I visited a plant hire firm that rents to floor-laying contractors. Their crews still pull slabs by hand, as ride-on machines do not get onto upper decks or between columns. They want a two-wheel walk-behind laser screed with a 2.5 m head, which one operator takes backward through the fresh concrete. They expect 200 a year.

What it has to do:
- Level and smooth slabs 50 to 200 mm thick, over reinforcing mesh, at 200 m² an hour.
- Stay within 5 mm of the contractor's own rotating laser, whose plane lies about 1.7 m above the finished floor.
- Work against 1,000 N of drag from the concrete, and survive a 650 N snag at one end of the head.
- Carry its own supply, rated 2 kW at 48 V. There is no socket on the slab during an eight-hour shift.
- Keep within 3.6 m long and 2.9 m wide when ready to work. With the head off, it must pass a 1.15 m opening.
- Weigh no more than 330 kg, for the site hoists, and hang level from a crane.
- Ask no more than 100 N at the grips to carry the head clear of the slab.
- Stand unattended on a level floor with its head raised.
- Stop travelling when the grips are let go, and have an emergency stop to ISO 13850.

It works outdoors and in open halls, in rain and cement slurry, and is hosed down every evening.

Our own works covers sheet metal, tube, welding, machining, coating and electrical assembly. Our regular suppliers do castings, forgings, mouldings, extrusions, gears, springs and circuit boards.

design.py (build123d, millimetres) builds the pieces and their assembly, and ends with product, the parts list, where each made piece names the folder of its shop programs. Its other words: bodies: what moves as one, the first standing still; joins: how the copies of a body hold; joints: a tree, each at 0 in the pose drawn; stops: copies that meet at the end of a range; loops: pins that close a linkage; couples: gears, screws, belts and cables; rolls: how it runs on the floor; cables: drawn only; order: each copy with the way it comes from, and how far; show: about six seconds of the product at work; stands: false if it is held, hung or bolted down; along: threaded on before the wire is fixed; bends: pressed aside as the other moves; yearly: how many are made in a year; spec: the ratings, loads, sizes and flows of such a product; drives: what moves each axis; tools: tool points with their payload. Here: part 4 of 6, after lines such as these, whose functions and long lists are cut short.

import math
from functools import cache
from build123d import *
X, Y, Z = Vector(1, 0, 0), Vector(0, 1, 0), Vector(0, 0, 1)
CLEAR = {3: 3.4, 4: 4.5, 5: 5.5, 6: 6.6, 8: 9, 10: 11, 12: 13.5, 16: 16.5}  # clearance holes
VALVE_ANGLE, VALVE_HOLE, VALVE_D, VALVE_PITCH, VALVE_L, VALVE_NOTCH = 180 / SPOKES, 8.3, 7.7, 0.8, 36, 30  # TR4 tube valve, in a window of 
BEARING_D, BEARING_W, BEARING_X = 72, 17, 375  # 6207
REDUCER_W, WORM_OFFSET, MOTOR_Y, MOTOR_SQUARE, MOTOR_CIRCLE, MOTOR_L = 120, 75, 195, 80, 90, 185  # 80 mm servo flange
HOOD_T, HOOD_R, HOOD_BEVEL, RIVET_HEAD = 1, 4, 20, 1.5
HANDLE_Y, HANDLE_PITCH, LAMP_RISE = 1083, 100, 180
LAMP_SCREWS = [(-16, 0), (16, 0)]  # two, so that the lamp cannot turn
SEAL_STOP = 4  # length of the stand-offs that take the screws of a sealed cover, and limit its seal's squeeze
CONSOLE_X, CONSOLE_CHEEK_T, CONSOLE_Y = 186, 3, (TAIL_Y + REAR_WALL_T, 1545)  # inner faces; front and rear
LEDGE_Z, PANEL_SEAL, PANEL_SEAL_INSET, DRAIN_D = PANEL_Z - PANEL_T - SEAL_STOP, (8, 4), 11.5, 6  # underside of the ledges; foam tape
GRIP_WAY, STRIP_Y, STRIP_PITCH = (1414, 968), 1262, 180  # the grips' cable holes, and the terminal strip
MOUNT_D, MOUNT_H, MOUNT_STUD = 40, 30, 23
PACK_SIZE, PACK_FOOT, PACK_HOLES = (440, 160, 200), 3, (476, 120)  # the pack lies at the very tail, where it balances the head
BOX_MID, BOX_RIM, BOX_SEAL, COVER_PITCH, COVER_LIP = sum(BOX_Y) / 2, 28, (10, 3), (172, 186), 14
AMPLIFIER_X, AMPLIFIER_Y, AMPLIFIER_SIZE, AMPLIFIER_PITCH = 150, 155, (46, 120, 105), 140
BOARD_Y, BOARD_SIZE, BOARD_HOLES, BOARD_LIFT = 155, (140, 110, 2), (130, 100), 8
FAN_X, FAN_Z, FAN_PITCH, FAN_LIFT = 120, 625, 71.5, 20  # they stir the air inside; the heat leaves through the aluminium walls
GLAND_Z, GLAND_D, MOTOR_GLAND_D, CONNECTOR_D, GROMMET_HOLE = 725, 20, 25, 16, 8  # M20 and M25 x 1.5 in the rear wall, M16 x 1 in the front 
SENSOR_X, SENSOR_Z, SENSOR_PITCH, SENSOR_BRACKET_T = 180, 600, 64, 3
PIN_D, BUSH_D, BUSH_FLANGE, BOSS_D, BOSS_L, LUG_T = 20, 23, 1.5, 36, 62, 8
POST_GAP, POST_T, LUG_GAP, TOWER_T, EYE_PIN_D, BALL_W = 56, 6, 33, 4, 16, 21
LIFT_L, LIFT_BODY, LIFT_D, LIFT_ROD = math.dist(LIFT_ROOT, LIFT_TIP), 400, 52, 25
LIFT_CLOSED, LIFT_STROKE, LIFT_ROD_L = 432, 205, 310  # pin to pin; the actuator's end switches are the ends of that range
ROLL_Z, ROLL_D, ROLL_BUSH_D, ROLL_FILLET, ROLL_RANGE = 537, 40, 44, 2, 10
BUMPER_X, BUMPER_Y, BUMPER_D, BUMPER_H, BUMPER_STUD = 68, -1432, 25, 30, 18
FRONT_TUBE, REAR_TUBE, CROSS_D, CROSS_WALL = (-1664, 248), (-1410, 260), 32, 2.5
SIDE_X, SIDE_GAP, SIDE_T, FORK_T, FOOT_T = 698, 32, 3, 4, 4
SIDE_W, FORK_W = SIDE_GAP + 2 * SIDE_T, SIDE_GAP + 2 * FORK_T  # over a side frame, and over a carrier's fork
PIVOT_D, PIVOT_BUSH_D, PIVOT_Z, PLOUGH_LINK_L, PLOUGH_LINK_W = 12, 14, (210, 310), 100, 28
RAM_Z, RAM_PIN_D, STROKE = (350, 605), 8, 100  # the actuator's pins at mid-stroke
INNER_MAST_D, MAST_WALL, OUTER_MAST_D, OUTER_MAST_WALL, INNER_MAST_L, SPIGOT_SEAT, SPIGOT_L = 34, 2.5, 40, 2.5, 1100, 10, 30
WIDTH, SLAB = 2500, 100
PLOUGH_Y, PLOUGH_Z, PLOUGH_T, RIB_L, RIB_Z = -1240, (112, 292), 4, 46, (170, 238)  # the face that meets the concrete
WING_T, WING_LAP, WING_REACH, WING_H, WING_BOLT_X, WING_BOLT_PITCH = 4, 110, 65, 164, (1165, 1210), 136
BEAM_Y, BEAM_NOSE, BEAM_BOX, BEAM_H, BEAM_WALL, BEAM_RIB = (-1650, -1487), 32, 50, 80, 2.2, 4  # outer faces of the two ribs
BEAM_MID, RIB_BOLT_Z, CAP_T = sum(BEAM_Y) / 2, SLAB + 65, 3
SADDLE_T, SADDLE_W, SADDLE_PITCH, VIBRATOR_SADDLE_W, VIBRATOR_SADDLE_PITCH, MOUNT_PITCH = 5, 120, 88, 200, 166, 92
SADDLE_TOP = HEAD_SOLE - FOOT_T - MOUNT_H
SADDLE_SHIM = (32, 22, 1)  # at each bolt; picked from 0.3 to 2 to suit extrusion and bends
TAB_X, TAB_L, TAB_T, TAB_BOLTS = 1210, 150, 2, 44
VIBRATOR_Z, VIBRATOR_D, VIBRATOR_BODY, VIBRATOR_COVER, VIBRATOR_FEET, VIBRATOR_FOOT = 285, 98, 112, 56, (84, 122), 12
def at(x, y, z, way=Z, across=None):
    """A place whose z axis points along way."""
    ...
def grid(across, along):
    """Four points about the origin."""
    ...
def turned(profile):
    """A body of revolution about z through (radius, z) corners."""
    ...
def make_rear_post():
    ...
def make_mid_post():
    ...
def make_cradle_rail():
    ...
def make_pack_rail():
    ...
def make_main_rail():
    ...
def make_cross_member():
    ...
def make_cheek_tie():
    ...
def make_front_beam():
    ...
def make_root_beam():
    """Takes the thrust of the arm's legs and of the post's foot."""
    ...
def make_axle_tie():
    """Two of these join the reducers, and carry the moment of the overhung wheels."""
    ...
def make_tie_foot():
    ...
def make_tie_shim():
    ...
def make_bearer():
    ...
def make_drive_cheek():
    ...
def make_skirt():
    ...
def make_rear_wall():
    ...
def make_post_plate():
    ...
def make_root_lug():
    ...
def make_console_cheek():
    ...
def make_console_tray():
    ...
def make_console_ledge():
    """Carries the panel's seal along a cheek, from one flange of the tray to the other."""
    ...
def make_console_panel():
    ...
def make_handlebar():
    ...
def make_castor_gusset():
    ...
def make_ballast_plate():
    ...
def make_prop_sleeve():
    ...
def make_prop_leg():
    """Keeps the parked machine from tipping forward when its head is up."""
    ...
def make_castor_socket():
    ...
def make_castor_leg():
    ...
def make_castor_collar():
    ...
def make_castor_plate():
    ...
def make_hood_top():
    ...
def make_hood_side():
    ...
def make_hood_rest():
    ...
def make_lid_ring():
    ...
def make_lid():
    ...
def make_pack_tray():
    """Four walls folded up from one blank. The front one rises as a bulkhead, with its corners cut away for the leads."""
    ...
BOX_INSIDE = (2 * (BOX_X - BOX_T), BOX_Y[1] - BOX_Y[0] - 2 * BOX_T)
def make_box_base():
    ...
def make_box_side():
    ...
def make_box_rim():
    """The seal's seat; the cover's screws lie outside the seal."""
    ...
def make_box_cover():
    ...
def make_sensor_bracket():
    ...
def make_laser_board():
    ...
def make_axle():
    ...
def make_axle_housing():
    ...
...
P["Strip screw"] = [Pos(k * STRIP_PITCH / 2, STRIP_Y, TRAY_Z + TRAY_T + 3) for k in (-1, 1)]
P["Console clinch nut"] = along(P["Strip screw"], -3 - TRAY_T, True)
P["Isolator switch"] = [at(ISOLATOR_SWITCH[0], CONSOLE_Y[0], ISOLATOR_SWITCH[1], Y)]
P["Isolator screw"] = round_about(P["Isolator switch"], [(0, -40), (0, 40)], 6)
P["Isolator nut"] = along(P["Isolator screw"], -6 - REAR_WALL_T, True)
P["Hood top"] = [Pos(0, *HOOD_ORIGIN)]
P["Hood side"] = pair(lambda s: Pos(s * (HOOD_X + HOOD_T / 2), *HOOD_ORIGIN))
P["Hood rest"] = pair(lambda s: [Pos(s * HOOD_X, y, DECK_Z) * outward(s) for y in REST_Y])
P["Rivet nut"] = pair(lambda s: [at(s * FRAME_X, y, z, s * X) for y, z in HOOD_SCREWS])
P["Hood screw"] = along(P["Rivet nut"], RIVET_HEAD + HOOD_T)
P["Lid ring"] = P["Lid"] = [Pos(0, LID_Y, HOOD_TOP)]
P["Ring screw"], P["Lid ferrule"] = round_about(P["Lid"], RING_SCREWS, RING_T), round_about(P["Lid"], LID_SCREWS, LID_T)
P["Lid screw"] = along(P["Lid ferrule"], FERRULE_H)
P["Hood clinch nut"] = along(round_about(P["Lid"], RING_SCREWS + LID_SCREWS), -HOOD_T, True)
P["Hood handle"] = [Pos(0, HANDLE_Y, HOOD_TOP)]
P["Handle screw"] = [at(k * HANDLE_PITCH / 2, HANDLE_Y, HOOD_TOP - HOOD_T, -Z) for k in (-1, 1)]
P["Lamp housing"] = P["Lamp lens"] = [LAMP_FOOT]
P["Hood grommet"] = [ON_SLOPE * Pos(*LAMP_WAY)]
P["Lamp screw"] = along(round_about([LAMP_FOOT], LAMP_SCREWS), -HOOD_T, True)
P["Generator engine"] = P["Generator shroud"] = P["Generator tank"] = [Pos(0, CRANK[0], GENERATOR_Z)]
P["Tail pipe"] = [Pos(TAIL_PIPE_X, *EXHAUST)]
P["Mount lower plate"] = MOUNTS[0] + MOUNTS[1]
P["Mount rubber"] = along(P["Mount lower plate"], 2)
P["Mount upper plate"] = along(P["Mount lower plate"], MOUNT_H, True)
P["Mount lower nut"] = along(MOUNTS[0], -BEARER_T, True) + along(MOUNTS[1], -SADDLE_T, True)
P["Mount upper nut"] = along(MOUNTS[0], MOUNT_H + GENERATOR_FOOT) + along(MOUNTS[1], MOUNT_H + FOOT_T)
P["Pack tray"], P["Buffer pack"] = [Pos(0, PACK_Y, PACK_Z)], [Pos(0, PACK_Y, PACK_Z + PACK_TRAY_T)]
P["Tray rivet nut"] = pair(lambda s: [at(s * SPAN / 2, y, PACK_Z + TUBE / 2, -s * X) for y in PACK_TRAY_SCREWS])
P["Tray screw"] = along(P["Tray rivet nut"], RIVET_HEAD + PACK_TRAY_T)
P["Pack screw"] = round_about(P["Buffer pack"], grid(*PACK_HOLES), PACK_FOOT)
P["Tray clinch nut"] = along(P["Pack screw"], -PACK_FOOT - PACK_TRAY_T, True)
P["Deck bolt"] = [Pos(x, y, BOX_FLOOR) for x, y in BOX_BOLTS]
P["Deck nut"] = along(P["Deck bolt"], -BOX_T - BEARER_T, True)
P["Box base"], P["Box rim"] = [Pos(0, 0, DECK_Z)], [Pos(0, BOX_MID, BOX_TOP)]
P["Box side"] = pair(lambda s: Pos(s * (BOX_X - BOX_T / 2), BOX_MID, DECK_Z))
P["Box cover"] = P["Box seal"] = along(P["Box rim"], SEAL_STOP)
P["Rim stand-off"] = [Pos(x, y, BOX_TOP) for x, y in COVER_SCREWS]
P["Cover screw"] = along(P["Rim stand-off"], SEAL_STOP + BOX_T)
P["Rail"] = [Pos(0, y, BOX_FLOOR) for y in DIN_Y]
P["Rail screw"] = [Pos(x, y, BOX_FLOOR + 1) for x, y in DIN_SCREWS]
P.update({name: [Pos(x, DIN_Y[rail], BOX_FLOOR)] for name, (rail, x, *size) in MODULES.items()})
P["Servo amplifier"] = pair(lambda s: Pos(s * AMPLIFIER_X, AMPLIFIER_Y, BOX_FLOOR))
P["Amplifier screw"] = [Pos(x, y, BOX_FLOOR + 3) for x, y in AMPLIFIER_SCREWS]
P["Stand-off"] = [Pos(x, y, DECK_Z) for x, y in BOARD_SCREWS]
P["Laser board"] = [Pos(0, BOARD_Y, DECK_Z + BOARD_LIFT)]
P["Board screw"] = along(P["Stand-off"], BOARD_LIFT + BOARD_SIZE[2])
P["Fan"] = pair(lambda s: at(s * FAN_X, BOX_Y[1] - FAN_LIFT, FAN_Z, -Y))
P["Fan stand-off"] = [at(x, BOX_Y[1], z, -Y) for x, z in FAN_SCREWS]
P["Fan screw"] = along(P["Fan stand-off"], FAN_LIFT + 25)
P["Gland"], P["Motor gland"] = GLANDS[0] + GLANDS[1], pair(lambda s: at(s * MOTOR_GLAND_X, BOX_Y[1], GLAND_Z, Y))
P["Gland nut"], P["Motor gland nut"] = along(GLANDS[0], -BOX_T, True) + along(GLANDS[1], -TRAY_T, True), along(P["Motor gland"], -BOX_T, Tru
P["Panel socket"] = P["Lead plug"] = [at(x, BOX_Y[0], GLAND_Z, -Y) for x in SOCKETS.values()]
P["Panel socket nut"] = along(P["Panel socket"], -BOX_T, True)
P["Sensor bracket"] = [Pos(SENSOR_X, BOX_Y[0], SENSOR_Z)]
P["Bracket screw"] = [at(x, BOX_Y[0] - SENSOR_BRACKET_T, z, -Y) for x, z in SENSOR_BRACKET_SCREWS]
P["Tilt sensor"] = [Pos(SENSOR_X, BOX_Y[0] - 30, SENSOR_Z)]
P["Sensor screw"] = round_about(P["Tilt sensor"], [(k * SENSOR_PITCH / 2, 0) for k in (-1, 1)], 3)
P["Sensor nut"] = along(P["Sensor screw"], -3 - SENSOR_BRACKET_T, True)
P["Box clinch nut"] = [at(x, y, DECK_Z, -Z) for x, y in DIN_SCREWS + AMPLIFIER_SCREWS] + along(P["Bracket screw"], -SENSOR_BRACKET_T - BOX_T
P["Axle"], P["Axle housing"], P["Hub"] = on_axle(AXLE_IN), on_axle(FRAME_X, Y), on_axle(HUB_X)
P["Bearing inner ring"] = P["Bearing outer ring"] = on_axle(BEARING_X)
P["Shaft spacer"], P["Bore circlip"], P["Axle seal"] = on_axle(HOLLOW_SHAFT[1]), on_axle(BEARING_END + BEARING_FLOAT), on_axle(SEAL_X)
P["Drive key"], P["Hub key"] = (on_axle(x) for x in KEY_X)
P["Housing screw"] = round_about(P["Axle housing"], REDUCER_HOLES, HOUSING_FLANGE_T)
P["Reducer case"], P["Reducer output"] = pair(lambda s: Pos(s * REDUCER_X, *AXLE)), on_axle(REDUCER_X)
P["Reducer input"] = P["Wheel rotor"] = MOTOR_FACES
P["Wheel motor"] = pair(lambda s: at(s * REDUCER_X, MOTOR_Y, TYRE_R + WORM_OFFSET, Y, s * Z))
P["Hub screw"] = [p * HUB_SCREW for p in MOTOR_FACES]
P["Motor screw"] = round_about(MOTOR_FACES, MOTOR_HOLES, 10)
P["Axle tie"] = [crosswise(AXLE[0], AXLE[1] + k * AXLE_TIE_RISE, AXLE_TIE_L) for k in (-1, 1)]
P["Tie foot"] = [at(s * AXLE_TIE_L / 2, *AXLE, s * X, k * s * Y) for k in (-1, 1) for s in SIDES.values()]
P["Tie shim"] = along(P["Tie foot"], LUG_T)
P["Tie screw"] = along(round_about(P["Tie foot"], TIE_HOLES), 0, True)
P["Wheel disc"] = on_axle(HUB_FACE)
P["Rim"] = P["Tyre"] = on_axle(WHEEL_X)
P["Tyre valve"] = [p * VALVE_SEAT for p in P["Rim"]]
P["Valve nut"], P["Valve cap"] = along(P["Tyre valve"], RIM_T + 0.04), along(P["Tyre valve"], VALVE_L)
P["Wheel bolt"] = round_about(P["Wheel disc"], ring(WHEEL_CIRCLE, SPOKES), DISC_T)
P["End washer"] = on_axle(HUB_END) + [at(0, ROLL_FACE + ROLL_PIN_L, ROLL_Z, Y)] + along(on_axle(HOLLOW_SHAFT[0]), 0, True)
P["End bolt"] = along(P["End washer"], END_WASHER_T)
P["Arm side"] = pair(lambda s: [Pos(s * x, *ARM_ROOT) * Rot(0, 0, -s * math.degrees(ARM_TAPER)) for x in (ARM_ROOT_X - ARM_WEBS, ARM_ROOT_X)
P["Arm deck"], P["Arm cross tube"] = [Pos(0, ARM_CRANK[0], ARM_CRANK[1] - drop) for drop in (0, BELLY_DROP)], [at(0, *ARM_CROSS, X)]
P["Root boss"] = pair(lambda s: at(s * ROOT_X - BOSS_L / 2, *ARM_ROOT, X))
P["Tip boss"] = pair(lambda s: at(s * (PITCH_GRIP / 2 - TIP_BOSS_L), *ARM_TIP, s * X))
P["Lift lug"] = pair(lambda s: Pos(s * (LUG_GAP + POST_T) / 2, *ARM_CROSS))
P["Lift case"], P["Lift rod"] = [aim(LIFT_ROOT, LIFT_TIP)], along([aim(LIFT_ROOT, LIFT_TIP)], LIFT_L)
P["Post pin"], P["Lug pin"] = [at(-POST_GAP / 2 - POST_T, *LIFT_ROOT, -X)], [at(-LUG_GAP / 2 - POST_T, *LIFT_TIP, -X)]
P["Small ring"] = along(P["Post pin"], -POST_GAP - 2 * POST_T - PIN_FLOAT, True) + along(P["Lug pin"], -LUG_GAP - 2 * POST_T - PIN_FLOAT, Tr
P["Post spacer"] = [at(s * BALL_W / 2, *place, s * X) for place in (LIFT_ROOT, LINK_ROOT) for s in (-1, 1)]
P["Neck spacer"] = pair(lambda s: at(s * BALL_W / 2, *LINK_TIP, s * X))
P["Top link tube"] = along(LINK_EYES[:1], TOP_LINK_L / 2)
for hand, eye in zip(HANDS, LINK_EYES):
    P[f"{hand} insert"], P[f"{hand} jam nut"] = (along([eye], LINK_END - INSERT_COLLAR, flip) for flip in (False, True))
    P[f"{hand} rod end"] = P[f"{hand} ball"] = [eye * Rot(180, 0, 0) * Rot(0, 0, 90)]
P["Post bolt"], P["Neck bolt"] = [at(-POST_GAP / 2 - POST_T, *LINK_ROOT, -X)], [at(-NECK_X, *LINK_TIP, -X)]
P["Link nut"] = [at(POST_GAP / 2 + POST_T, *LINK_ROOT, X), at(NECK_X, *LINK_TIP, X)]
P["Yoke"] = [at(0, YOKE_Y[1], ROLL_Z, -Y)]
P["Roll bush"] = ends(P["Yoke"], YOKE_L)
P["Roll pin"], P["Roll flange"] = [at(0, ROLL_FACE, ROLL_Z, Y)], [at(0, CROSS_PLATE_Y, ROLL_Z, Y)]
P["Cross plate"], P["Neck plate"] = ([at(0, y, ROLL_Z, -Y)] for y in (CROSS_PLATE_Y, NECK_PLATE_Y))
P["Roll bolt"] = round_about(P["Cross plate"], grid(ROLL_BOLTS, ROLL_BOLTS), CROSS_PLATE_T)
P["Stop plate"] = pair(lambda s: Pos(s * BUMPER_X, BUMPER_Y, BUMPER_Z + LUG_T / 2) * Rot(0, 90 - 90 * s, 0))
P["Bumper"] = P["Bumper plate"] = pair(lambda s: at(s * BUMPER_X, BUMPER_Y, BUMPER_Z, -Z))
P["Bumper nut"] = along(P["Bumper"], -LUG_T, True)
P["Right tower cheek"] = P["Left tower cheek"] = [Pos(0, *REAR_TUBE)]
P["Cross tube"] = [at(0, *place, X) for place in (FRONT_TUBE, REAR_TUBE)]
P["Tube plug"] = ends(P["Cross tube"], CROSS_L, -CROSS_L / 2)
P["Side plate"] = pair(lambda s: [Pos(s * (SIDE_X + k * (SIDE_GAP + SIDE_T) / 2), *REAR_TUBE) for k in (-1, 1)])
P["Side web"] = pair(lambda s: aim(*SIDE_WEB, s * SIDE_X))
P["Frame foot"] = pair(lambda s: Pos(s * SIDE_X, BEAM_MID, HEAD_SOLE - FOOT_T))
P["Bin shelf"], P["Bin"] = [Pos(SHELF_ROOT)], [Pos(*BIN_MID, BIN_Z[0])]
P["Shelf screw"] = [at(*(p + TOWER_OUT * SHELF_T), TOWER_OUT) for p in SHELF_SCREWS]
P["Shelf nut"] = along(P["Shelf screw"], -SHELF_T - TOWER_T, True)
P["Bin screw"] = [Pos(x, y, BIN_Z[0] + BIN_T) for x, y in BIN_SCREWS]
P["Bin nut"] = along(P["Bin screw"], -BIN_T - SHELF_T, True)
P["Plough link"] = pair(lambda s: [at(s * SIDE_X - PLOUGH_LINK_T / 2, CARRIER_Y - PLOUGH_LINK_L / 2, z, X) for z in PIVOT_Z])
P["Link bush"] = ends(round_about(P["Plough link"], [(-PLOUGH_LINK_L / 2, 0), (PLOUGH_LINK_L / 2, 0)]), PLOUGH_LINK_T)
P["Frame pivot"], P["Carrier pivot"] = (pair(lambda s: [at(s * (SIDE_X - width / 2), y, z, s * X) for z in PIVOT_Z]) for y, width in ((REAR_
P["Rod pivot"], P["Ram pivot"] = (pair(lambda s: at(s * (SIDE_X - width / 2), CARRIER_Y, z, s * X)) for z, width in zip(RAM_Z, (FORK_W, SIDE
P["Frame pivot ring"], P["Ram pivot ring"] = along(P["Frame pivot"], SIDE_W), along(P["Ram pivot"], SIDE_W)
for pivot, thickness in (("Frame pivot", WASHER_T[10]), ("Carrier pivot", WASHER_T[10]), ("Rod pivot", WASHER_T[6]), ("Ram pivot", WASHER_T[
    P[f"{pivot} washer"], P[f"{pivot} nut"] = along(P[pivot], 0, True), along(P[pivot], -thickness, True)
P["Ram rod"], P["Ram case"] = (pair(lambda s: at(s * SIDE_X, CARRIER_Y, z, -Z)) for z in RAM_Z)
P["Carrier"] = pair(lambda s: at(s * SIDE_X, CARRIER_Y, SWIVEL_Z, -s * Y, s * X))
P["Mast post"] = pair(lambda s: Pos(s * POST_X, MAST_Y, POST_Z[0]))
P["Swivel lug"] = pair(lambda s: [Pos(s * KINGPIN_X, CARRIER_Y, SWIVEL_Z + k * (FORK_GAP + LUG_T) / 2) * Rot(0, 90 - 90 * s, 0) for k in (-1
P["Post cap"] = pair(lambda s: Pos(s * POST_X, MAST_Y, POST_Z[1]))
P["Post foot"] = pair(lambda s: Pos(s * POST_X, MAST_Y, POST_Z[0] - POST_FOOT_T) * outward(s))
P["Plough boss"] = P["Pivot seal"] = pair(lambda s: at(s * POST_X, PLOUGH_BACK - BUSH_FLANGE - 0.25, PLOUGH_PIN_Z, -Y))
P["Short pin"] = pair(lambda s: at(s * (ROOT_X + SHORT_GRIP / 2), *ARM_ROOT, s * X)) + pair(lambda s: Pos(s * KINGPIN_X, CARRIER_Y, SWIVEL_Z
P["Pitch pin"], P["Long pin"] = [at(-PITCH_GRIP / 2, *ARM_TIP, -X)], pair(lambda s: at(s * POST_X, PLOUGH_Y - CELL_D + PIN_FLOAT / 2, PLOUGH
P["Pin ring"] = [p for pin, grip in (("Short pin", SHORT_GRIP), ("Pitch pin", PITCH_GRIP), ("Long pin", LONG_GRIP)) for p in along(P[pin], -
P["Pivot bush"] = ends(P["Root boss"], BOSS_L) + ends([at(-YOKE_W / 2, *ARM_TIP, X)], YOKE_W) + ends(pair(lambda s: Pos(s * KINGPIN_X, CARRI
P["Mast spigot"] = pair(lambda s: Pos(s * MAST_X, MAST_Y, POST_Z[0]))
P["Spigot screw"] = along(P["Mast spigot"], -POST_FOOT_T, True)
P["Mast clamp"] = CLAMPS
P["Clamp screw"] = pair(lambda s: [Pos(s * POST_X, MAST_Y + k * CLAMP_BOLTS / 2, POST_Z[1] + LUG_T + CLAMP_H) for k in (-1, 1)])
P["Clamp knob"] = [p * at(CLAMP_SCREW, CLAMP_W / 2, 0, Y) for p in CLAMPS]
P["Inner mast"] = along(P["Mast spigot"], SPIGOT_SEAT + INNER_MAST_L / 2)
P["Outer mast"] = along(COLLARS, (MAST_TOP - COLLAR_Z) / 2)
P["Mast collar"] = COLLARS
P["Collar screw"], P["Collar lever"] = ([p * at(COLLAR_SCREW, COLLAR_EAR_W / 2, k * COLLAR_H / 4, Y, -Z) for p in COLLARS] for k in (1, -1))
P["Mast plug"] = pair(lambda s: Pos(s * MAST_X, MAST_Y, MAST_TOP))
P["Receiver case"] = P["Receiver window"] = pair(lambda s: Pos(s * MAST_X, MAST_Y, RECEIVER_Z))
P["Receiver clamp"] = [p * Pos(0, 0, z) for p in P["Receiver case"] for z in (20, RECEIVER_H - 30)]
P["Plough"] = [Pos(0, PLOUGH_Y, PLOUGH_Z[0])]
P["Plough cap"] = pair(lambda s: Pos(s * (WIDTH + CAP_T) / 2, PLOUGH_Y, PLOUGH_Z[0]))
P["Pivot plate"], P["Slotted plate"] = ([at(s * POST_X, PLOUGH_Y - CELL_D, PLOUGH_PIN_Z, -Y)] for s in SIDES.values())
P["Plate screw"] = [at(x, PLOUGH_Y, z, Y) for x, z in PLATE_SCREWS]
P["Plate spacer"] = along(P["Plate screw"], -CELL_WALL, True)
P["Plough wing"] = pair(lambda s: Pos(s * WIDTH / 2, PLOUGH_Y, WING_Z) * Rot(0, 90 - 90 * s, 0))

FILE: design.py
P["Wing bolt"] = pair(lambda s: [at(s * x, PLOUGH_Y + WING_T, z, Y) for x, z in WING_BOLTS])
P["Wing nut"] = along(P["Wing bolt"], -WING_T - PLOUGH_T, True)
P["Beam"] = [Pos(0, BEAM_Y[0], SLAB)]
P["Beam cap"] = pair(lambda s: Pos(s * (WIDTH + CAP_T) / 2, BEAM_Y[0], SLAB))
P["Beam tab"] = pair(lambda s: Pos(s * TAB_X, BEAM_Y[0], SLAB))
P["Tab bolt"] = [at(x, BEAM_Y[0] - TAB_T, RIB_BOLT_Z, -Y) for x in TAB_BOLT_X]
P["Tab nut"] = along(P["Tab bolt"], -TAB_T - BEAM_RIB, True)
P["Mount saddle"], P["Vibrator saddle"] = pair(lambda s: Pos(s * SIDE_X, BEAM_MID, SADDLE_TOP)), [Pos(0, BEAM_MID, SADDLE_TOP)]
P["Saddle shim"] = [at(x, BEAM_MID + k * BEAM_W / 2, RIB_BOLT_Z, k * Y) for k in (-1, 1) for x in SADDLE_BOLT_X]
P["Saddle bolt"] = along(P["Saddle shim"], SADDLE_SHIM[2] + SADDLE_T)
P["Saddle nut"] = along(P["Saddle shim"], -BEAM_RIB, True)
P["Vibrator case"], P["Vibrator rotor"] = [Pos(0, BEAM_MID, VIBRATOR_Z)], [at(0, BEAM_MID, VIBRATOR_Z, X)]
P["Vibrator cover"] = pair(lambda s: at(s * VIBRATOR_BODY / 2, BEAM_MID, VIBRATOR_Z, s * X))

P["Vibrator screw"] = round_about(P["Vibrator saddle"], grid(*VIBRATOR_FEET), VIBRATOR_FOOT)
P["Vibrator nut"] = along(P["Vibrator screw"], -VIBRATOR_FOOT - SADDLE_T, True)


def placed(name, shape):
    return [place * shape for place in P[name]]


if __name__ == "__main__":
    assembly = Compound(children=[
        *placed("Rear post", make_rear_post()),  # Rear post
        *placed("Mid post", make_mid_post()),  # Mid post
        *placed("Cradle rail", make_cradle_rail()),  # Cradle rail
        *placed("Pack rail", make_pack_rail()),  # Pack rail
        *placed("Main rail", make_main_rail()),  # Main rail
        *placed("Cross member", make_cross_member()),  # Cross member
        *placed("Cheek tie", make_cheek_tie()),  # Cheek tie
        *placed("Front beam", make_front_beam()),  # Front beam
        *placed("Root beam", make_root_beam()),  # Root beam
        *placed("Axle tie", make_axle_tie()),  # Axle tie
        *placed("Tie foot", make_tie_foot()),  # Tie foot
        *placed("Tie shim", make_tie_shim()),  # Tie shim
        *placed("Bearer", make_bearer()),  # Bearer
        *placed("Drive cheek", make_drive_cheek()),  # Drive cheek
        *placed("Skirt", make_skirt()),  # Skirt
        *placed("Rear wall", make_rear_wall()),  # Rear wall
        *placed("Post plate", make_post_plate()),  # Post plate
        *placed("Root lug", make_root_lug()),  # Root lug
        *placed("Console cheek", make_console_cheek()),  # Console cheek
        *placed("Handlebar", make_handlebar()),  # Handlebar
        *placed("Castor gusset", make_castor_gusset()),  # Castor gusset
        *placed("Castor socket", make_castor_socket()),  # Castor socket
        *placed("Castor leg", make_castor_leg()),  # Castor leg
        *placed("Castor collar", make_castor_collar()),  # Castor collar
        *placed("Castor plate", make_castor_plate()),  # Castor plate
        *placed("Ballast plate", make_ballast_plate()),  # Ballast plate
        *placed("Prop sleeve", make_prop_sleeve()),  # Prop sleeve
        *placed("Prop leg", make_prop_leg()),  # Prop leg
        *placed("Root boss", make_root_boss()),  # Root boss
        *placed("Tip boss", make_tip_boss()),  # Tip boss
        *placed("Lift lug", make_lift_lug()),  # Lift lug
        *placed("Top link tube", make_top_link_tube()),  # Top link tube
        *placed("Right hand insert", make_right_hand_insert()),  # Right hand insert
        *placed("Left hand insert", make_left_hand_insert()),  # Left hand insert
        *placed("Cross plate", make_cross_plate()),  # Cross plate
        *placed("Neck plate", make_neck_plate()),  # Neck plate
        *placed("Stop plate", make_stop_plate()),  # Stop plate
        *placed("Side plate", make_side_plate()),  # Side plate
        *placed("Side web", make_side_web()),  # Side web
        *placed("Frame foot", make_frame_foot()),  # Frame foot
        *placed("Mast post", make_mast_post()),  # Mast post
        *placed("Swivel lug", make_swivel_lug()),  # Swivel lug
        *placed("Post cap", make_post_cap()),  # Post cap
        *placed("Post foot", make_post_foot()),  # Post foot
        *placed("Plough boss", make_plough_boss()),  # Plough boss
        *placed("Wheel disc", make_wheel_disc()),  # Wheel disc
        *placed("Arm side", make_arm_side()),  # Arm side
        *placed("Arm deck", make_arm_deck()),  # Arm deck
        *placed("Arm cross tube", make_arm_cross_tube()),  # Arm cross tube
        *placed("Right tower cheek", make_right_tower_cheek()),  # Right tower cheek
        *placed("Left tower cheek", make_left_tower_cheek()),  # Left tower cheek
        *placed("Cross tube", make_cross_tube()),  # Cross tube
        *placed("Roll pin", make_roll_pin()),  # Roll pin
        *placed("Console tray", make_console_tray()),  # Console tray
        *placed("Console ledge", make_console_ledge()),  # Console ledge
        *placed("Console panel", make_console_panel()),  # Console panel
        *placed("Hood top", make_hood_top()),  # Hood top
        *placed("Hood side", make_hood_side()),  # Hood side
        *placed("Hood rest", make_hood_rest()),  # Hood rest
        *placed("Lid", make_lid()),  # Lid
        *placed("Lid ring", make_lid_ring()),  # Lid ring
        *placed("Box base", make_box_base()),  # Box base
        *placed("Box side", make_box_side()),  # Box side
        *placed("Box rim", make_box_rim()),  # Box rim
        *placed("Box cover", make_box_cover()),  # Box cover
        *placed("Pack tray", make_pack_tray()),  # Pack tray
        *placed("Sensor bracket", make_sensor_bracket()),  # Sensor bracket
        *placed("Laser board", make_laser_board()),  # Laser board
        *placed("Axle", make_axle()),  # Axle
        *placed("Hub", make_hub()),  # Hub
        *placed("Short pin", make_short_pin()),  # Short pin
        *placed("Long pin", make_long_pin()),  # Long pin
        *placed("Pitch pin", make_pitch_pin()),  # Pitch pin
        *placed("Post pin", make_post_pin()),  # Post pin
        *placed("Lug pin", make_lug_pin()),  # Lug pin
        *placed("Roll flange", make_roll_flange()),  # Roll flange
        *placed("Shaft spacer", make_shaft_spacer()),  # Shaft spacer
        *placed("End washer", make_end_washer()),  # End washer
        *placed("Post spacer", make_post_spacer()),  # Post spacer
        *placed("Neck spacer", make_neck_spacer()),  # Neck spacer
        *placed("Pivot plate", make_pivot_plate()),  # Pivot plate
        *placed("Slotted plate", make_slotted_plate()),  # Slotted plate
        *placed("Plate spacer", make_plate_spacer()),  # Plate spacer
        *placed("Axle housing", make_axle_housing()),  # Axle housing
        *placed("Yoke", make_yoke()),  # Yoke
        *placed("Carrier", make_carrier()),  # Carrier
        *placed("Mast clamp", make_mast_clamp()),  # Mast clamp
        *placed("Mast spigot", make_mast_spigot()),  # Mast spigot
        *placed("Plough link", make_plough_link()),  # Plough link
        *placed("Mast collar", make_mast_collar()),  # Mast collar
        *placed("Inner mast", make_inner_mast()),  # Inner mast
        *placed("Outer mast", make_outer_mast()),  # Outer mast
        *placed("Plough", make_plough()),  # Plough
        *placed("Plough cap", make_plough_cap()),  # Plough cap
        *placed("Beam", make_beam()),  # Beam
        *placed("Beam cap", make_beam_cap()),  # Beam cap
        *placed("Bin", make_bin()),  # Bin
        *placed("Bin shelf", make_bin_shelf()),  # Bin shelf
        *placed("Plough wing", make_plough_wing()),  # Plough wing
        *placed("Mount saddle", make_mount_saddle()),  # Mount saddle
        *placed("Vibrator saddle", make_vibrator_saddle()),  # Vibrator saddle
        *placed("Saddle shim", make_saddle_shim()),  # Saddle shim
        *placed("Beam tab", make_beam_tab()),  # Beam tab
        *placed("Tyre", tyre()),  # Tyre
        *placed("Rim", wheel_rim()),  # Rim
        *placed("Tyre valve", tyre_valve()),  # Tyre valve
        *placed("Valve nut", washer(VALVE_D, 11, 4)),  # Valve nut
        *placed("Valve cap", valve_cap()),  # Valve cap
        *placed("Reducer case", reducer_case()),  # Reducer case
        *placed("Reducer output", reducer_output()),  # Reducer output
        *placed("Reducer input", reducer_input()),  # Reducer input
        *placed("Wheel motor", motor_case()),  # Wheel motor
        *placed("Wheel rotor", motor_rotor()),  # Wheel rotor
        *placed("Bearing inner ring", turned([(17.5, 0, 1.1), (23.5, 0), *raceway(23.5), (23.5, BEARING_W), (17.5, BEARING_W, 1.1)])),  # Bearing inner ring
        *placed("Bearing outer ring", turned([(23.55, 0.5), (31, 0.5), (31, 0), (36, 0, 1.1), (36, BEARING_W, 1.1), (31, BEARING_W), (31, BEARING_W - 0.5), (23.55, BEARING_W - 0.5), *raceway(23.55)[::-1]])),  # Bearing outer ring
        *placed("Axle seal", shaft_seal()),  # Axle seal
        *placed("Pivot seal", v_ring()),  # Pivot seal
        *placed("Box seal", foam_seal(BOX_INSIDE, BOX_SEAL)),  # Box seal
        *placed("Panel seal", foam_seal((2 * (CONSOLE_X - PANEL_SEAL_INSET), CONSOLE_Y[1] - CONSOLE_Y[0] - 2 * PANEL_SEAL_INSET), PANEL_SEAL)),  # Panel seal
        *placed("Pin ring", spiral_ring(PIN_D)),  # Pin ring
        *placed("Small ring", spiral_ring(EYE_PIN_D)),  # Small ring
        *placed("Bore circlip", bore_circlip()),  # Bore circlip
        *placed("Drive key", parallel_key()),  # Drive key
        *placed("Hub key", parallel_key()),  # Hub key
        *placed("Lift case", lift_case()),  # Lift case
        *placed("Lift rod", actuator_rod(LIFT_ROD, LIFT_ROD_L, 32, LUG_GAP - 1, EYE_PIN_D + 0.04)),  # Lift rod
        *placed("Ram case", ram_case()),  # Ram case
        *placed("Ram rod", actuator_rod(20, 160, 22, SIDE_GAP - 1, RAM_PIN_D + 0.04)),  # Ram rod
        *placed("Vibrator case", vibrator_case()),  # Vibrator case
        *placed("Vibrator rotor", vibrator_rotor()),  # Vibrator rotor
        *placed("Vibrator cover", vibrator_cover()),  # Vibrator cover
        *placed("Right hand rod end", rod_end()),  # Right hand rod end
        *placed("Right hand ball", rod_end_ball()),  # Right hand ball
        *placed("Left hand rod end", rod_end()),  # Left hand rod end
        *placed("Left hand ball", rod_end_ball()),  # Left hand ball
        *placed("Left hand jam nut", hexagon(24, 8, 16)),  # Left hand jam nut
        *placed("Pivot bush", flanged_bush(PIN_D, BUSH_D, 21.5, 30)),  # Pivot bush
        *placed("Roll bush", flanged_bush(ROLL_D, ROLL_BUSH_D, 26, 53, ROLL_FILLET)),  # Roll bush
        *placed("Link bush", flanged_bush(PIVOT_D, PIVOT_BUSH_D, 12, 20)),  # Link bush
        *placed("Frame pivot", shoulder_screw(PIVOT_D)),  # Frame pivot
        *placed("Carrier pivot", shoulder_screw(PIVOT_D)),  # Carrier pivot
        *placed("Rod pivot", shoulder_screw(RAM_PIN_D)),  # Rod pivot
        *placed("Ram pivot", shoulder_screw(RAM_PIN_D)),  # Ram pivot
        *placed("Frame pivot ring", washer(PIVOT_D + 0.2, 20, FORK_W - SIDE_W)),  # Frame pivot ring
        *placed("Ram pivot ring", washer(RAM_PIN_D + 0.2, 14, FORK_W - SIDE_W)),  # Ram pivot ring
        *placed("Mount lower plate", mount_plate()),  # Mount lower plate
        *placed("Mount upper plate", mount_plate()),  # Mount upper plate
        *placed("Mount rubber", turned([(0, 0), (MOUNT_D / 2, 0), (MOUNT_D / 2, MOUNT_H - 4), (0, MOUNT_H - 4)])),  # Mount rubber
        *placed("Generator engine", generator_engine()),  # Generator engine
        *placed("Generator shroud", generator_shroud()),  # Generator shroud
        *placed("Generator tank", generator_tank()),  # Generator tank
        *placed("Tail pipe", tail_pipe()),  # Tail pipe
        *placed("Buffer pack", footed_case(PACK_SIZE, PACK_FOOT, grid(*PACK_HOLES), CLEAR[6], 22)),  # Buffer pack
        *placed("Rail", din_rail()),  # Rail
        *placed("Controller", din_module("Controller")),  # Controller
        *placed("Power fuses", din_module("Power fuses")),  # Power fuses
        *placed("Control fuses", din_module("Control fuses")),  # Control fuses
        *placed("Stop relay", din_module("Stop relay")),  # Stop relay
        *placed("Breaker", din_module("Breaker")),  # Breaker
        *placed("Contactor", din_module("Contactor")),  # Contactor
        *placed("Converter", din_module("Converter")),  # Converter
        *placed("Converter fuse", din_module("Converter fuse")),  # Converter fuse
        *placed("Lift driver", din_module("Lift driver")),  # Lift driver
        *placed("Vibrator driver", din_module("Vibrator driver")),  # Vibrator driver
        *placed("Servo amplifier", footed_case(AMPLIFIER_SIZE, 3, [(0, k * AMPLIFIER_PITCH / 2) for k in (-1, 1)], CLEAR[5], 14)),  # Servo amplifier
        *placed("Tilt sensor", footed_case((46, 38, 26), 3, [(k * SENSOR_PITCH / 2, 0) for k in (-1, 1)], CLEAR[5], 14)),  # Tilt sensor
        *placed("Console strip", footed_case((STRIP_PITCH - 20, 30, 18), 3, [(k * STRIP_PITCH / 2, 0) for k in (-1, 1)], CLEAR[5], 14)),  # Console strip
        *placed("Fan", fan()),  # Fan
        *placed("Console grommet", grommet(CONSOLE_CHEEK_T)),  # Console grommet
        *placed("Hood grommet", grommet(HOOD_T)),  # Hood grommet
        *placed("Gland", cable_gland(GLAND_D, 11.5)),  # Gland
        *placed("Gland nut", hexagon(26, 5, GLAND_D)),  # Gland nut
        *placed("Motor gland", cable_gland(MOTOR_GLAND_D, 14)),  # Motor gland
        *placed("Motor gland nut", hexagon(32, 5, MOTOR_GLAND_D)),  # Motor gland nut
        *placed("Stop button", panel_device([(14.5, 10), (9, 10), (9, 18), (20, 20), (20, 31, 7), (0, 33)])),  # Stop button
        *placed("Key switch", key_switch()),  # Key switch
        *placed("Speed knob", panel_device([(14.5, 4), (12, 4), (11, 22, 2), (0, 22)])),  # Speed knob
        *placed("Pilot lamp", panel_device([(14.5, 14, 6), (0, 16)])),  # Pilot lamp
        *placed("Device nut", hexagon(27, 4, 22)),  # Device nut
        *placed("Rocker switch", rocker_switch()),  # Rocker switch
        *placed("Jog rocker", rocker_switch()),  # Jog rocker

        *placed("Thumb stick", thumb_stick()),  # Thumb stick
        *placed("Isolator switch", isolator_switch()),  # Isolator switch
        *placed("Grip", grip()),  # Grip
        *placed("Safety grip", grip(lever=True)),  # Safety grip
        *placed("Castor fork", castor_fork()),  # Castor fork
        *placed("Castor wheel", castor_wheel()),  # Castor wheel
        *placed("Hood handle", hood_handle()),  # Hood handle
        *placed("Lamp housing", lamp_housing()),  # Lamp housing
        *placed("Lamp lens", lamp_lens()),  # Lamp lens
        *placed("Lid screw", thumb_screw()),  # Lid screw
        *placed("Lid ferrule", lid_ferrule()),  # Lid ferrule
        *placed("Rivet nut", rivet_nut()),  # Rivet nut
        *placed("Tray rivet nut", rivet_nut()),  # Tray rivet nut
        *placed("Collar lever", clamping_lever()),  # Collar lever
        *placed("Mast plug", tube_plug(OUTER_MAST_D, OUTER_MAST_WALL)),  # Mast plug
        *placed("Tube plug", tube_plug(CROSS_D, CROSS_WALL)),  # Tube plug
        *placed("Receiver case", receiver_case()),  # Receiver case
        *placed("Receiver window", receiver_window()),  # Receiver window
        *placed("Receiver clamp", receiver_clamp()),  # Receiver clamp
        *placed("Panel socket", panel_socket()),  # Panel socket
        *placed("Lead plug", lead_plug()),  # Lead plug
        *placed("Panel socket nut", hexagon(20, 4, CONNECTOR_D)),  # Panel socket nut
        *placed("Bumper", bumper()),  # Bumper
        *placed("Bumper plate", bumper_plate()),  # Bumper plate
        *placed("Socket nut", hexagon(14, 6.5, 8)),  # Socket nut
        *placed("Clamp knob", star_knob(CLAMP_STUD)),  # Clamp knob
        *placed("Castor knob", castor_knob()),  # Castor knob
        *placed("Prop knob", star_knob(CLAMP_STUD)),  # Prop knob
        *placed("Frame nut", hexagon(14, 6.5, 8)),  # Frame nut
        *placed("Castor bolt", hex_bolt(10, 25)),  # Castor bolt
        *placed("Wheel bolt", hex_bolt(10, 16)),  # Wheel bolt
        *placed("Roll bolt", hex_bolt(10, 20)),  # Roll bolt
        *placed("End bolt", hex_bolt(12, 30)),  # End bolt
        *placed("Post bolt", hex_bolt(16, 90)),  # Post bolt
        *placed("Neck bolt", hex_bolt(16, 70)),  # Neck bolt
        *placed("Deck bolt", hex_bolt(8, 20)),  # Deck bolt
        *placed("Saddle bolt", hex_bolt(8, 25)),  # Saddle bolt
        *placed("Ballast bolt", hex_bolt(8, 45)),  # Ballast bolt
        *placed("Tab bolt", hex_bolt(6, 16)),  # Tab bolt
        *placed("Shelf screw", hex_bolt(6, 20)),  # Shelf screw
        *placed("Spigot screw", hex_bolt(8, 20)),  # Spigot screw
        *placed("Housing screw", cap_screw(8, 30)),  # Housing screw
        *placed("Clamp screw", cap_screw(8, 30)),  # Clamp screw
        *placed("Vibrator screw", cap_screw(8, 30)),  # Vibrator screw
        *placed("Tie screw", cap_screw(8, 25)),  # Tie screw
        *placed("Motor screw", cap_screw(6, 20)),  # Motor screw
        *placed("Collar screw", cap_screw(6, 25)),  # Collar screw
        *placed("Tray screw", cap_screw(6, 20)),  # Tray screw
        *placed("Pack screw", cap_screw(6, 12)),  # Pack screw
        *placed("Fan screw", cap_screw(4, 35)),  # Fan screw
        *placed("Board screw", cap_screw(3, 6)),  # Board screw
        *placed("Isolator screw", cap_screw(5, 16)),  # Isolator screw
        *placed("Sensor screw", cap_screw(5, 16)),  # Sensor screw
        *placed("Hub screw", cap_screw(5, 16)),  # Hub screw
        *placed("Panel screw", button_screw(5, 10)),  # Panel screw
        *placed("Strip screw", button_screw(5, 10)),  # Strip screw
        *placed("Ring screw", button_screw(5, 10)),  # Ring screw
        *placed("Cover screw", button_screw(5, 10)),  # Cover screw
        *placed("Rail screw", button_screw(5, 10)),  # Rail screw
        *placed("Amplifier screw", button_screw(5, 10)),  # Amplifier screw
        *placed("Bracket screw", button_screw(5, 10)),  # Bracket screw
        *placed("Hood screw", button_screw(6, 20)),  # Hood screw
        *placed("Bin screw", button_screw(6, 20)),  # Bin screw
        *placed("Handle screw", button_screw(6, 12)),  # Handle screw
        *placed("Lamp screw", button_screw(6, 10)),  # Lamp screw
        *placed("Plate screw", button_screw(8, 45)),  # Plate screw
        *placed("Wing bolt", button_screw(8, 20)),  # Wing bolt
        *placed("Castor nut", lock_nut(10)),  # Castor nut
        *placed("Frame pivot nut", lock_nut(10)),  # Frame pivot nut
        *placed("Carrier pivot nut", lock_nut(10)),  # Carrier pivot nut
        *placed("Link nut", lock_nut(16)),  # Link nut
        *placed("Mount lower nut", lock_nut(8)),  # Mount lower nut
        *placed("Mount upper nut", lock_nut(8)),  # Mount upper nut
        *placed("Deck nut", lock_nut(8)),  # Deck nut
        *placed("Wing nut", lock_nut(8)),  # Wing nut
        *placed("Saddle nut", lock_nut(8)),  # Saddle nut
        *placed("Vibrator nut", lock_nut(8)),  # Vibrator nut
        *placed("Bin nut", lock_nut(6)),  # Bin nut
        *placed("Shelf nut", lock_nut(6)),  # Shelf nut
        *placed("Bumper nut", lock_nut(6)),  # Bumper nut
        *placed("Tab nut", lock_nut(6)),  # Tab nut
        *placed("Rod pivot nut", lock_nut(6)),  # Rod pivot nut
        *placed("Ram pivot nut", lock_nut(6)),  # Ram pivot nut
        *placed("Isolator nut", lock_nut(5)),  # Isolator nut
        *placed("Sensor nut", lock_nut(5)),  # Sensor nut
        *placed("Frame pivot washer", washer(10.5, 20, WASHER_T[10])),  # Frame pivot washer
        *placed("Carrier pivot washer", washer(10.5, 20, WASHER_T[10])),  # Carrier pivot washer
        *placed("Rod pivot washer", washer(6.4, 12, WASHER_T[6])),  # Rod pivot washer
        *placed("Ram pivot washer", washer(6.4, 12, WASHER_T[6])),  # Ram pivot washer
        *placed("Right hand jam nut", hexagon(24, 8, 16)),  # Right hand jam nut
        *placed("Console clinch nut", clinch_nut()),  # Console clinch nut
        *placed("Hood clinch nut", clinch_nut()),  # Hood clinch nut
        *placed("Box clinch nut", clinch_nut()),  # Box clinch nut
        *placed("Tray clinch nut", clinch_nut(6)),  # Tray clinch nut
        *placed("Stand-off", stand_off(3, BOARD_LIFT)),  # Stand-off
        *placed("Fan stand-off", stand_off(4, FAN_LIFT)),  # Fan stand-off
        *placed("Rim stand-off", stand_off(5, SEAL_STOP)),  # Rim stand-off
        *placed("Panel stand-off", stand_off(5, SEAL_STOP)),  # Panel stand-off
    ])


# Pieces

STEEL, STRONG_STEEL, SHEET, SHAFT_STEEL = "mild steel S235", "structural steel S355", "steel DC01", "steel C45"
ALLOY, BENT_ALLOY, EXTRUDED = "aluminium 6061-T6", "aluminium 5052-H32", "aluminium 6063-T6"
BLACK, WHITE, ZINC = "#17181b paint", "#f1efec paint", "zinc steel"
REDUCER = "planetary and worm gearbox, size 075, 180:1, 300 N m, hollow shaft 35, input with clamping hub"
SERVO = "servo motor 48 V 750 W, 3000 rpm, 2.4 N m, 80 mm flange, with spring-applied brake and encoder"
BEARING = "ball bearing 6207-2RS C3, 35 x 72 x 17"
LIFT_ACTUATOR = f"in-line electric linear actuator 24 V 8 A, 6000 N, 12 mm/s, stroke {LIFT_STROKE}, {LIFT_CLOSED} closed, self-locking, with end switches and potentiometer"
RAM = "ball-screw electric linear actuator 24 V 3 A, 1200 N, 30 mm/s, stroke 100, with separately wired 24 V brake, end switches and potentiometer, IP66"
VIBRATOR = "brushless vibration motor 48 V 200 W, 4200 rpm, 2 kN, IP65"
RIGHT_ROD_END, LEFT_ROD_END = (f"rod end M16, male, {hand}-hand, bore 16, 23.2 kN" for hand in ("right", "left"))
MOUNT = "rubber buffer mount 40 x 30 M8, 55 Shore A, two studs 23 mm"
BUMP_STOP = "rubber bump stop 25 x 30, one stud M6 x 18"
CONNECTOR = "circular connector 16 mm, each in its own of eight keyings, 10 A, IP67: panel socket and screw-locked plug with cord grip"
CAPTIVE_SCREW = "captive knurled thumb screw M5, head 20, with self-clinching ferrule"
GENERATOR = "petrol generator set for 48 V batteries, 2 kW, 163 cc, recoil start, frameless, with tank, 36 A charge regulator, blocking rectifier, breaker and ignition cut-out"
CASTOR_UNIT = "swivel castor, top plate 140 x 110, 200 polyurethane, 300 kg"
LAMP = "LED work lamp 24 V 18 W, IP67"
RECEIVER = "machine-control laser receiver 10-30 V, 250 mm window, 360 degrees, +-3 mm, with mast clamps"


def made(material, finish, *names):
    return {name: {"folder": name.lower().replace(" ", "_"), "material": material, "finish": finish} for name in names}


def bought(name, material, finish, grams, **more):
    return {"bought": name, "material": material, "finish": finish, "grams": grams, **more}


def standard(size, *names):
    return {name: {"bought": size} for name in names}


def tapped(d, mouth, way, depth, pitch=None):
    return {"male": False, "d": d, "pitch": pitch or PITCH[d], "from": list(mouth), "to": list(Vector(mouth) + way * depth)}


def threaded(*sizes):
    return {**tapped(*sizes), "male": True}


PIECES = {
    **made(STEEL, BLACK, "Rear post", "Mid post", "Cradle rail", "Pack rail", "Main rail", "Cross member", "Cheek tie", "Front beam", "Root beam", "Axle tie", "Tie foot", "Bearer",
           "Skirt", "Rear wall", "Post plate", "Root lug", "Console cheek", "Handlebar", "Castor gusset", "Castor socket", "Castor leg", "Castor collar", "Castor plate", "Ballast plate", "Prop sleeve", "Prop leg", "Root boss", "Tip boss", "Lift lug",
           "Top link tube", "Right hand insert", "Left hand insert", "Neck plate", "Stop plate", "Side web", "Frame foot", "Mast post", "Swivel lug", "Post cap", "Post foot", "Plough boss"),
    **made(STRONG_STEEL, BLACK, "Drive cheek", "Wheel disc", "Arm side", "Arm deck", "Arm cross tube", "Right tower cheek", "Left tower cheek", "Cross plate", "Side plate", "Cross tube"),
    **made(STRONG_STEEL, ZINC, "Roll pin", "Pivot plate"),
    **made(SHEET, BLACK, "Console tray", "Console ledge", "Console panel"),
    **made(SHEET, WHITE, "Hood top", "Hood side", "Hood rest", "Lid"),
    **made(STEEL, "#b8352b paint", "Lid ring"),
    **made(BENT_ALLOY, "aluminium", "Box base", "Box side", "Box rim", "Box cover", "Pack tray", "Sensor bracket"),
    **made("FR4", "green", "Laser board"),
    **made(SHAFT_STEEL, ZINC, "Axle", "Hub", "Short pin", "Long pin", "Pitch pin", "Post pin", "Lug pin", "Slotted plate"),
    **made(STEEL, ZINC, "Roll flange", "Shaft spacer", "End washer", "Post spacer", "Neck spacer"),
    **made(ALLOY, "black anodised aluminium", "Axle housing", "Yoke", "Carrier", "Mast clamp", "Mast spigot"),
    **made(ALLOY, "#24489c anodised aluminium", "Plough link", "Mast collar"),
    **made(ALLOY, "aluminium", "Inner mast", "Outer mast", "Plate spacer"),
    **made(EXTRUDED, BLACK, "Plough", "Beam"),
    **made(BENT_ALLOY, BLACK, "Beam cap", "Plough cap", "Bin", "Bin shelf", "Plough wing", "Mount saddle", "Vibrator saddle"),
    **made("stainless steel 304", "stainless steel", "Beam tab", "Tie shim", "Saddle shim"),
    "Tyre": bought("knobby tyre 80/100-21 with inner tube", "rubber", "#3b3733 rubber", 3600),
    "Rim": bought("motorcycle rim 21 x 1.85, with its 8.3 valve hole and no spoke holes", "mild steel S235", "black paint", 2400),
    "Tyre valve": bought("inner tube's valve stem TR4, thread 8V1", "brass", "nickel", 12, threads=[threaded(VALVE_D, (0, 0, VALVE_L), -Z, VALVE_L - 1, VALVE_PITCH)]),
    "Valve nut": bought("knurled valve nut 8V1", "brass", "nickel", 2, threads=[tapped(VALVE_D, (0, 0, 0), Z, 4, VALVE_PITCH)]),
    "Valve cap": bought("valve cap 8V1", "PP", "black plastic", 0.5, threads=[tapped(VALVE_D, (0, 0, -8), Z, 8, VALVE_PITCH)]),
    "Reducer case": bought(REDUCER, "aluminium A380", "#4a6f9c paint", 5600, threads=[tapped(8, (s * REDUCER_W / 2, y, z), -s * X, 18) for s in (-1, 1) for y, z in REDUCER_HOLES] + [tapped(6, (x, MOTOR_Y, WORM_OFFSET + z), -Y, 16) for x, z in MOTOR_HOLES]),
    "Reducer output": bought(REDUCER, "bronze and steel", "steel", 2600),
    "Reducer input": bought(REDUCER, "hardened steel", "steel", 1200, threads=[tapped(5, HUB_SCREW.position + Y * 7, Y, 14)]),
    "Wheel motor": bought(SERVO, "aluminium and copper", "black paint", 2600),
    "Wheel rotor": bought(SERVO, "steel", "steel", 900),
    "Bearing inner ring": bought(BEARING, "bearing steel 100Cr6", "bright steel", 100),
    "Bearing outer ring": bought(BEARING, "bearing steel 100Cr6", "bright steel", 190),
    "Axle seal": bought("rotary shaft seal 50 x 72 x 8, type AS, nbr", "rubber", "black rubber", 37),
    "Pivot seal": bought("V-ring seal VA-35, nbr", "rubber NBR", "black rubber", 2),
    "Box seal": bought("self-adhesive closed-cell EPDM foam tape 10 x 3", "foam", "black rubber", 10),
    "Panel seal": bought("self-adhesive closed-cell EPDM foam tape 8 x 4", "foam", "black rubber", 8),
    "Pin ring": bought("spiral retaining ring for a 20 shaft, groove 19 x 1.3", "spring steel", "blackened spring steel", 1.3, flexible=True),
    "Small ring": bought("spiral retaining ring for a 16 shaft, groove 15.2 x 1.1", "spring steel", "blackened spring steel", 0.8, flexible=True),
    "Bore circlip": bought("bore circlip DIN 472 72 x 2.5, groove 75 x 2.65", "spring steel", "blackened spring steel", 20, flexible=True),
    "Drive key": bought("parallel key DIN 6885 A 10 x 8 x 50", "steel C45", "steel", 30),
    "Hub key": bought("parallel key DIN 6885 A 10 x 8 x 50", "steel C45", "steel", 30),
    "Lift case": bought(LIFT_ACTUATOR, "aluminium and steel", "black paint", 3300),
    "Lift rod": bought(LIFT_ACTUATOR, "stainless steel", "chrome", 900),
    "Ram case": bought(RAM, "aluminium and zinc", "aluminium", 1300),
    "Ram rod": bought(RAM, "stainless steel", "chrome", 350),
    "Vibrator case": bought(VIBRATOR, "aluminium A380", "#e2561f paint", 2900),
    "Vibrator rotor": bought(VIBRATOR, "steel", "steel", 1700),
    "Vibrator cover": bought(VIBRATOR, "stainless steel 304", "chrome", 180),
    "Right hand rod end": bought(RIGHT_ROD_END, "zinc steel", "zinc steel", 132, threads=[{**threaded(16, (0, 0, -STUD_END), Z, STUD_THREAD), "hand": "right"}]),
    "Right hand ball": bought(RIGHT_ROD_END, "bearing steel", "chrome", 53),
    "Left hand rod end": bought(LEFT_ROD_END, "zinc steel", "zinc steel", 132, threads=[{**threaded(16, (0, 0, -STUD_END), Z, STUD_THREAD), "hand": "left"}]),
    "Left hand ball": bought(LEFT_ROD_END, "bearing steel", "chrome", 53),
    "Left hand jam nut": bought("thin nut M16, left-hand", "zinc steel", "zinc steel", 18, threads=[{**tapped(16, (0, 0, 0), Z, 8), "hand": "left"}]),
    "Pivot bush": bought("flanged composite bush 20 x 23 x 21.5, flange 30", "mild steel strip with sintered bronze and PTFE lining", "tin-plated steel", 20),
    "Roll bush": bought("flanged composite bush 40 x 44 x 26, flange 53", "mild steel strip with sintered bronze and PTFE lining", "tin-plated steel", 65),
    "Link bush": bought("flanged composite bush 12 x 14 x 12, flange 20", "mild steel strip with sintered bronze and PTFE lining", "tin-plated steel", 5),
    "Frame pivot": bought("shoulder screw 12 x 40, M10, ISO 7379, 12.9", "alloy steel 12.9", "zinc steel", 58, threads=[threaded(10, (0, 0, -3), -Z, 13)]),
    "Carrier pivot": bought("shoulder screw 12 x 40, M10, ISO 7379, 12.9", "alloy steel 12.9", "zinc steel", 58, threads=[threaded(10, (0, 0, -3), -Z, 13)]),
    "Rod pivot": bought("shoulder screw 8 x 40, M6, ISO 7379, 12.9", "alloy steel 12.9", "zinc steel", 23, threads=[threaded(6, (0, 0, -2.6), -Z, 8.4)]),
    "Ram pivot": bought("shoulder screw 8 x 40, M6, ISO 7379, 12.9", "alloy steel 12.9", "zinc steel", 23, threads=[threaded(6, (0, 0, -2.6), -Z, 8.4)]),
    "Frame pivot ring": bought("spacer washer 12.2 x 20 x 2", "zinc steel", "zinc steel", 3),
    "Ram pivot ring": bought("spacer washer 8.2 x 14 x 2", "zinc steel", "zinc steel", 1.6),
    "Mount lower plate": bought(MOUNT, "zinc steel", "zinc steel", 28, threads=[threaded(8, (0, 0, 0), -Z, MOUNT_STUD)]),
    "Mount upper plate": bought(MOUNT, "zinc steel", "zinc steel", 28, threads=[threaded(8, (0, 0, 0), -Z, MOUNT_STUD)]),
    "Mount rubber": bought(MOUNT, "rubber NR", "black rubber", 37),
    "Generator engine": bought(GENERATOR, "cast aluminium", "aluminium", 20500),
    "Generator shroud": bought(GENERATOR, "pressed steel", "light grey paint", 2100),
    "Generator tank": bought(GENERATOR, "steel", "red paint", 1800),
    "Tail pipe": bought("exhaust tail pipe for a 24 mm outlet, 45 degree bend, with clamp", "stainless steel 304", "stainless steel", 170),
    "Buffer pack": bought("LiFePO4 battery pack 48 V 50 Ah, charge 50 A, peak 150 A, with protection board, thermistor and fuse, in a flanged IP65 case", "steel case", "dark grey paint", 23000),
    "Rail": bought("DIN rail EN 60715 35 x 7.5, 380 long", "zinc steel", "zinc steel", 120),
    "Controller": bought("programmable controller 24 V DC, 24 inputs, 16 outputs, 6 analogue inputs, RS-485, with rail clip", "PC-ABS V0", "light grey plastic", 600),
    "Power fuses": bought("fuse box 48 V 63 A, one feed, three fused ways and a return bar, with rail clip", "PC-ABS V0", "grey plastic", 170),
    "Control fuses": bought("fuse box 24 V 30 A, one feed, six fused ways and a return bar, with rail clip", "PC-ABS V0", "grey plastic", 180),
    "Stop relay": bought("emergency stop safety relay 24 V, two channels, manual reset, with rail clip", "PC-ABS V0", "yellow plastic", 200),
    "Breaker": bought("DC circuit breaker 2-pole 63 A, 125 V, with rail clip", "PC-ABS V0", "white plastic", 240),
    "Contactor": bought("DC contactor 3-pole, 48 V 63 A, coil 24 V, with precharge resistor, with rail clip", "PC-ABS V0", "dark grey plastic", 450),
    "Converter": bought("DC-DC converter 48 V to 24 V, 480 W, with rail clip", "PC-ABS V0", "aluminium", 1200),
    "Converter fuse": bought("fuse holder 10 x 38 with 16 A DC fuse, 125 V, for 10 mm2, with rail clip", "PA6 V0", "white plastic", 60),
    "Lift driver": bought("reversing DC motor driver 24 V 15 A with current limit, with rail clip", "PC-ABS V0", "dark grey plastic", 200),
    "Vibrator driver": bought("brushless motor driver 48 V 10 A, with rail clip", "PC-ABS V0", "black plastic", 400),
    "Servo amplifier": bought("servo amplifier 48 V, 20 A, 50 A peak, with brake output and safe torque off", "aluminium", "dark grey paint", 700),
    "Tilt sensor": bought("tilt sensor 24 V, +-30 degrees, IP67", "aluminium", "light grey paint", 150),
    "Console strip": bought("terminal strip, 2 x 16 ways, 1.5 mm2", "PA6 V0", "grey plastic", 90),
    "Fan": bought("fan 80 x 25, 24 V 2 W", "PBT-GF30 V0", "black plastic", 85),
    "Console grommet": bought("rubber grommet 5 x 8, for a 3 mm panel", "rubber EPDM", "black rubber", 0.6),
    "Hood grommet": bought("rubber grommet 5 x 8, for a 1 mm panel", "rubber EPDM", "black rubber", 0.5),
    "Gland": bought("cable gland M20 x 1.5, for cables of 6 to 12 mm, IP68", "PA6", "black plastic", 10, threads=[threaded(GLAND_D, (0, 0, 0), -Z, 10, 1.5)]),
    "Gland nut": bought("lock nut M20 x 1.5", "PA6", "black plastic", 2, threads=[tapped(GLAND_D, (0, 0, 0), Z, 5, 1.5)]),
    "Motor gland": bought("cable gland M25 x 1.5, for cables of 11 to 17 mm, IP68", "PA6", "black plastic", 16, threads=[threaded(MOTOR_GLAND_D, (0, 0, 0), -Z, 10, 1.5)]),
    "Motor gland nut": bought("lock nut M25 x 1.5", "PA6", "black plastic", 3, threads=[tapped(MOTOR_GLAND_D, (0, 0, 0), Z, 5, 1.5)]),
    "Stop button": bought("emergency stop button 22 mm, twist release, 2 NC and 1 NO, 24 V 3 A", "PA6 V0", "red plastic", 70, threads=[threaded(22, (0, 0, 0), -Z, 16, 1)]),
    "Key switch": bought("key switch 22 mm, off - on - reset, 24 V 3 A", "zinc", "chrome", 70, threads=[threaded(22, (0, 0, 0), -Z, 16, 1)]),
    "Speed knob": bought("panel potentiometer 22 mm, 10 k, with knob", "PA6", "black plastic", 40, threads=[threaded(22, (0, 0, 0), -Z, 16, 1)]),
    "Pilot lamp": bought("signal lamp 22 mm, LED 24 V 0.5 W, green", "PC V0", "#19c46a plastic", 20, threads=[threaded(22, (0, 0, 0), -Z, 16, 1)]),
    "Device nut": bought("lock nut M22 x 1", "brass", "nickel", 6, threads=[tapped(22, (0, 0, 0), Z, 4, 1)]),
    "Rocker switch": bought("sealed rocker switch on-off 24 V 10 A, snap-in, 22 x 37", "PA6 V0", "black plastic", 25),
    "Jog rocker": bought("sealed rocker switch (on)-off-(on), momentary, 24 V 10 A, snap-in, 22 x 37", "PA6 V0", "black plastic", 25),
    "Thumb stick": bought("two-axis thumb joystick 24 V, self-centring, IP67, in a pod with clamp for 25 mm tube", "PA6-GF30", "black plastic", 110),
    "Isolator switch": bought("battery isolator switch, two poles, 48 V 100 A", "PA6-GF30 V0", "dark grey plastic", 220),
    "Grip": bought("handlebar grip for 25 mm tube", "rubber", "#2f62b8 rubber", 60),
    "Safety grip": bought("handlebar grip for 25 mm tube with hold-to-run switch 24 V", "rubber", "#2f62b8 rubber", 130),
    "Castor fork": bought(CASTOR_UNIT, "zinc steel", "zinc steel", 1500),
    "Castor wheel": bought(CASTOR_UNIT, "polyurethane on nylon", "#7a3b2a plastic", 900),
    "Hood handle": bought("bridge handle, 100 mm centres, brass inserts M6", "PA6-GF30", "black plastic", 55, threads=[tapped(6, (k * HANDLE_PITCH / 2, 0, 0), Z, 14) for k in (-1, 1)]),
    "Lamp housing": bought(LAMP, "aluminium A380", "black paint", 330, threads=[tapped(6, (x, y, 0), Z, 11) for x, y in LAMP_SCREWS]),
    "Lamp lens": bought(LAMP, "PC", "#e8ecf2 plastic", 20),
    "Lid screw": bought(CAPTIVE_SCREW, "stainless steel", "stainless steel", 12, threads=[threaded(5, (0, 0, -THUMB_STUD), Z, 8)]),
    "Lid ferrule": bought(CAPTIVE_SCREW, "stainless steel", "stainless steel", 4),
    **dict.fromkeys(("Rivet nut", "Tray rivet nut"), bought("blind rivet nut M6, flat head, sheet 0.5-3, steel", "zinc steel", "zinc steel", 4.3, threads=[tapped(6, (0, 0, -7.5), -Z, 6.5)])),
    "Collar lever": bought("clamping lever 63, stud M6 x 25", "zinc and steel", "black paint", 70, threads=[threaded(6, (0, 0, 0), -Z, 25)]),
    "Mast plug": bought("ribbed tube plug for round tube 40 x 2.5", "LDPE", "black plastic", 4, flexible=True),
    "Tube plug": bought("ribbed tube plug for round tube 32 x 2.5", "LDPE", "black plastic", 3, flexible=True),
    "Receiver case": bought(RECEIVER, "aluminium and PC", "#e6b400 paint", 1250),
    "Receiver window": bought(RECEIVER, "PC", "#4a1c24 plastic", 550),
    "Receiver clamp": bought(RECEIVER, "aluminium", "dark grey paint", 100),
    "Panel socket": bought(CONNECTOR, "zinc", "nickel", 12, threads=[threaded(CONNECTOR_D, (0, 0, 0), -Z, 10, 1)]),
    "Lead plug": bought(CONNECTOR, "zinc", "nickel", 14),
    "Panel socket nut": bought("lock nut M16 x 1", "brass", "nickel", 3, threads=[tapped(CONNECTOR_D, (0, 0, 0), Z, 4, 1)]),
    "Bumper": bought(BUMP_STOP, "rubber NR", "black rubber", 16),
    "Bumper plate": bought(BUMP_STOP, "zinc steel", "zinc steel", 11, threads=[threaded(6, (0, 0, 0), -Z, BUMPER_STUD)]),
    "Socket nut": bought("hexagon weld nut DIN 929 M8", "mild steel S235", "black paint", 5, threads=[tapped(8, (0, 0, 0), Z, 6.5)]),
    "Clamp knob": bought("star knob 40, stud M8 x 50", "PA6 and steel", "black plastic", 40, threads=[threaded(8, (0, 0, 0), -Z, CLAMP_STUD)]),
    "Castor knob": bought("star knob 40, stud M8 x 20 with dog point", "PA6 and steel", "black plastic", 30, threads=[threaded(8, (0, 0, 0), -Z, CASTOR_STUD)]),
    "Prop knob": bought("star knob 40, stud M8 x 50", "PA6 and steel", "black plastic", 40, threads=[threaded(8, (0, 0, 0), -Z, CLAMP_STUD)]),
    "Frame nut": bought("hexagon weld nut DIN 929 M8", "mild steel S235", "black paint", 5, threads=[tapped(8, (0, 0, 0), Z, 6.5)]),
    **standard("ISO4017 M10x25", "Castor bolt"),
    **standard("ISO4017 M10x16", "Wheel bolt"),
    **standard("ISO4017 M10x20", "Roll bolt"),
    **standard("ISO4017 M12x30", "End bolt"),
    **standard("ISO4017 M16x90", "Post bolt"),
    **standard("ISO4017 M16x70", "Neck bolt"),
    **standard("ISO4017 M8x25", "Saddle bolt"),
    **standard("ISO4017 M8x45", "Ballast bolt"),
    **standard("ISO4017 M8x20", "Deck bolt", "Spigot screw"),
    **standard("ISO4017 M6x16", "Tab bolt"),
    **standard("ISO4017 M6x20", "Shelf screw"),
    **standard("ISO4762 M8x30", "Housing screw", "Clamp screw", "Vibrator screw"),
    **standard("ISO4762 M8x25", "Tie screw"),
    **standard("ISO4762 M6x20", "Motor screw", "Tray screw"),
    **standard("ISO4762 M6x12", "Pack screw"),
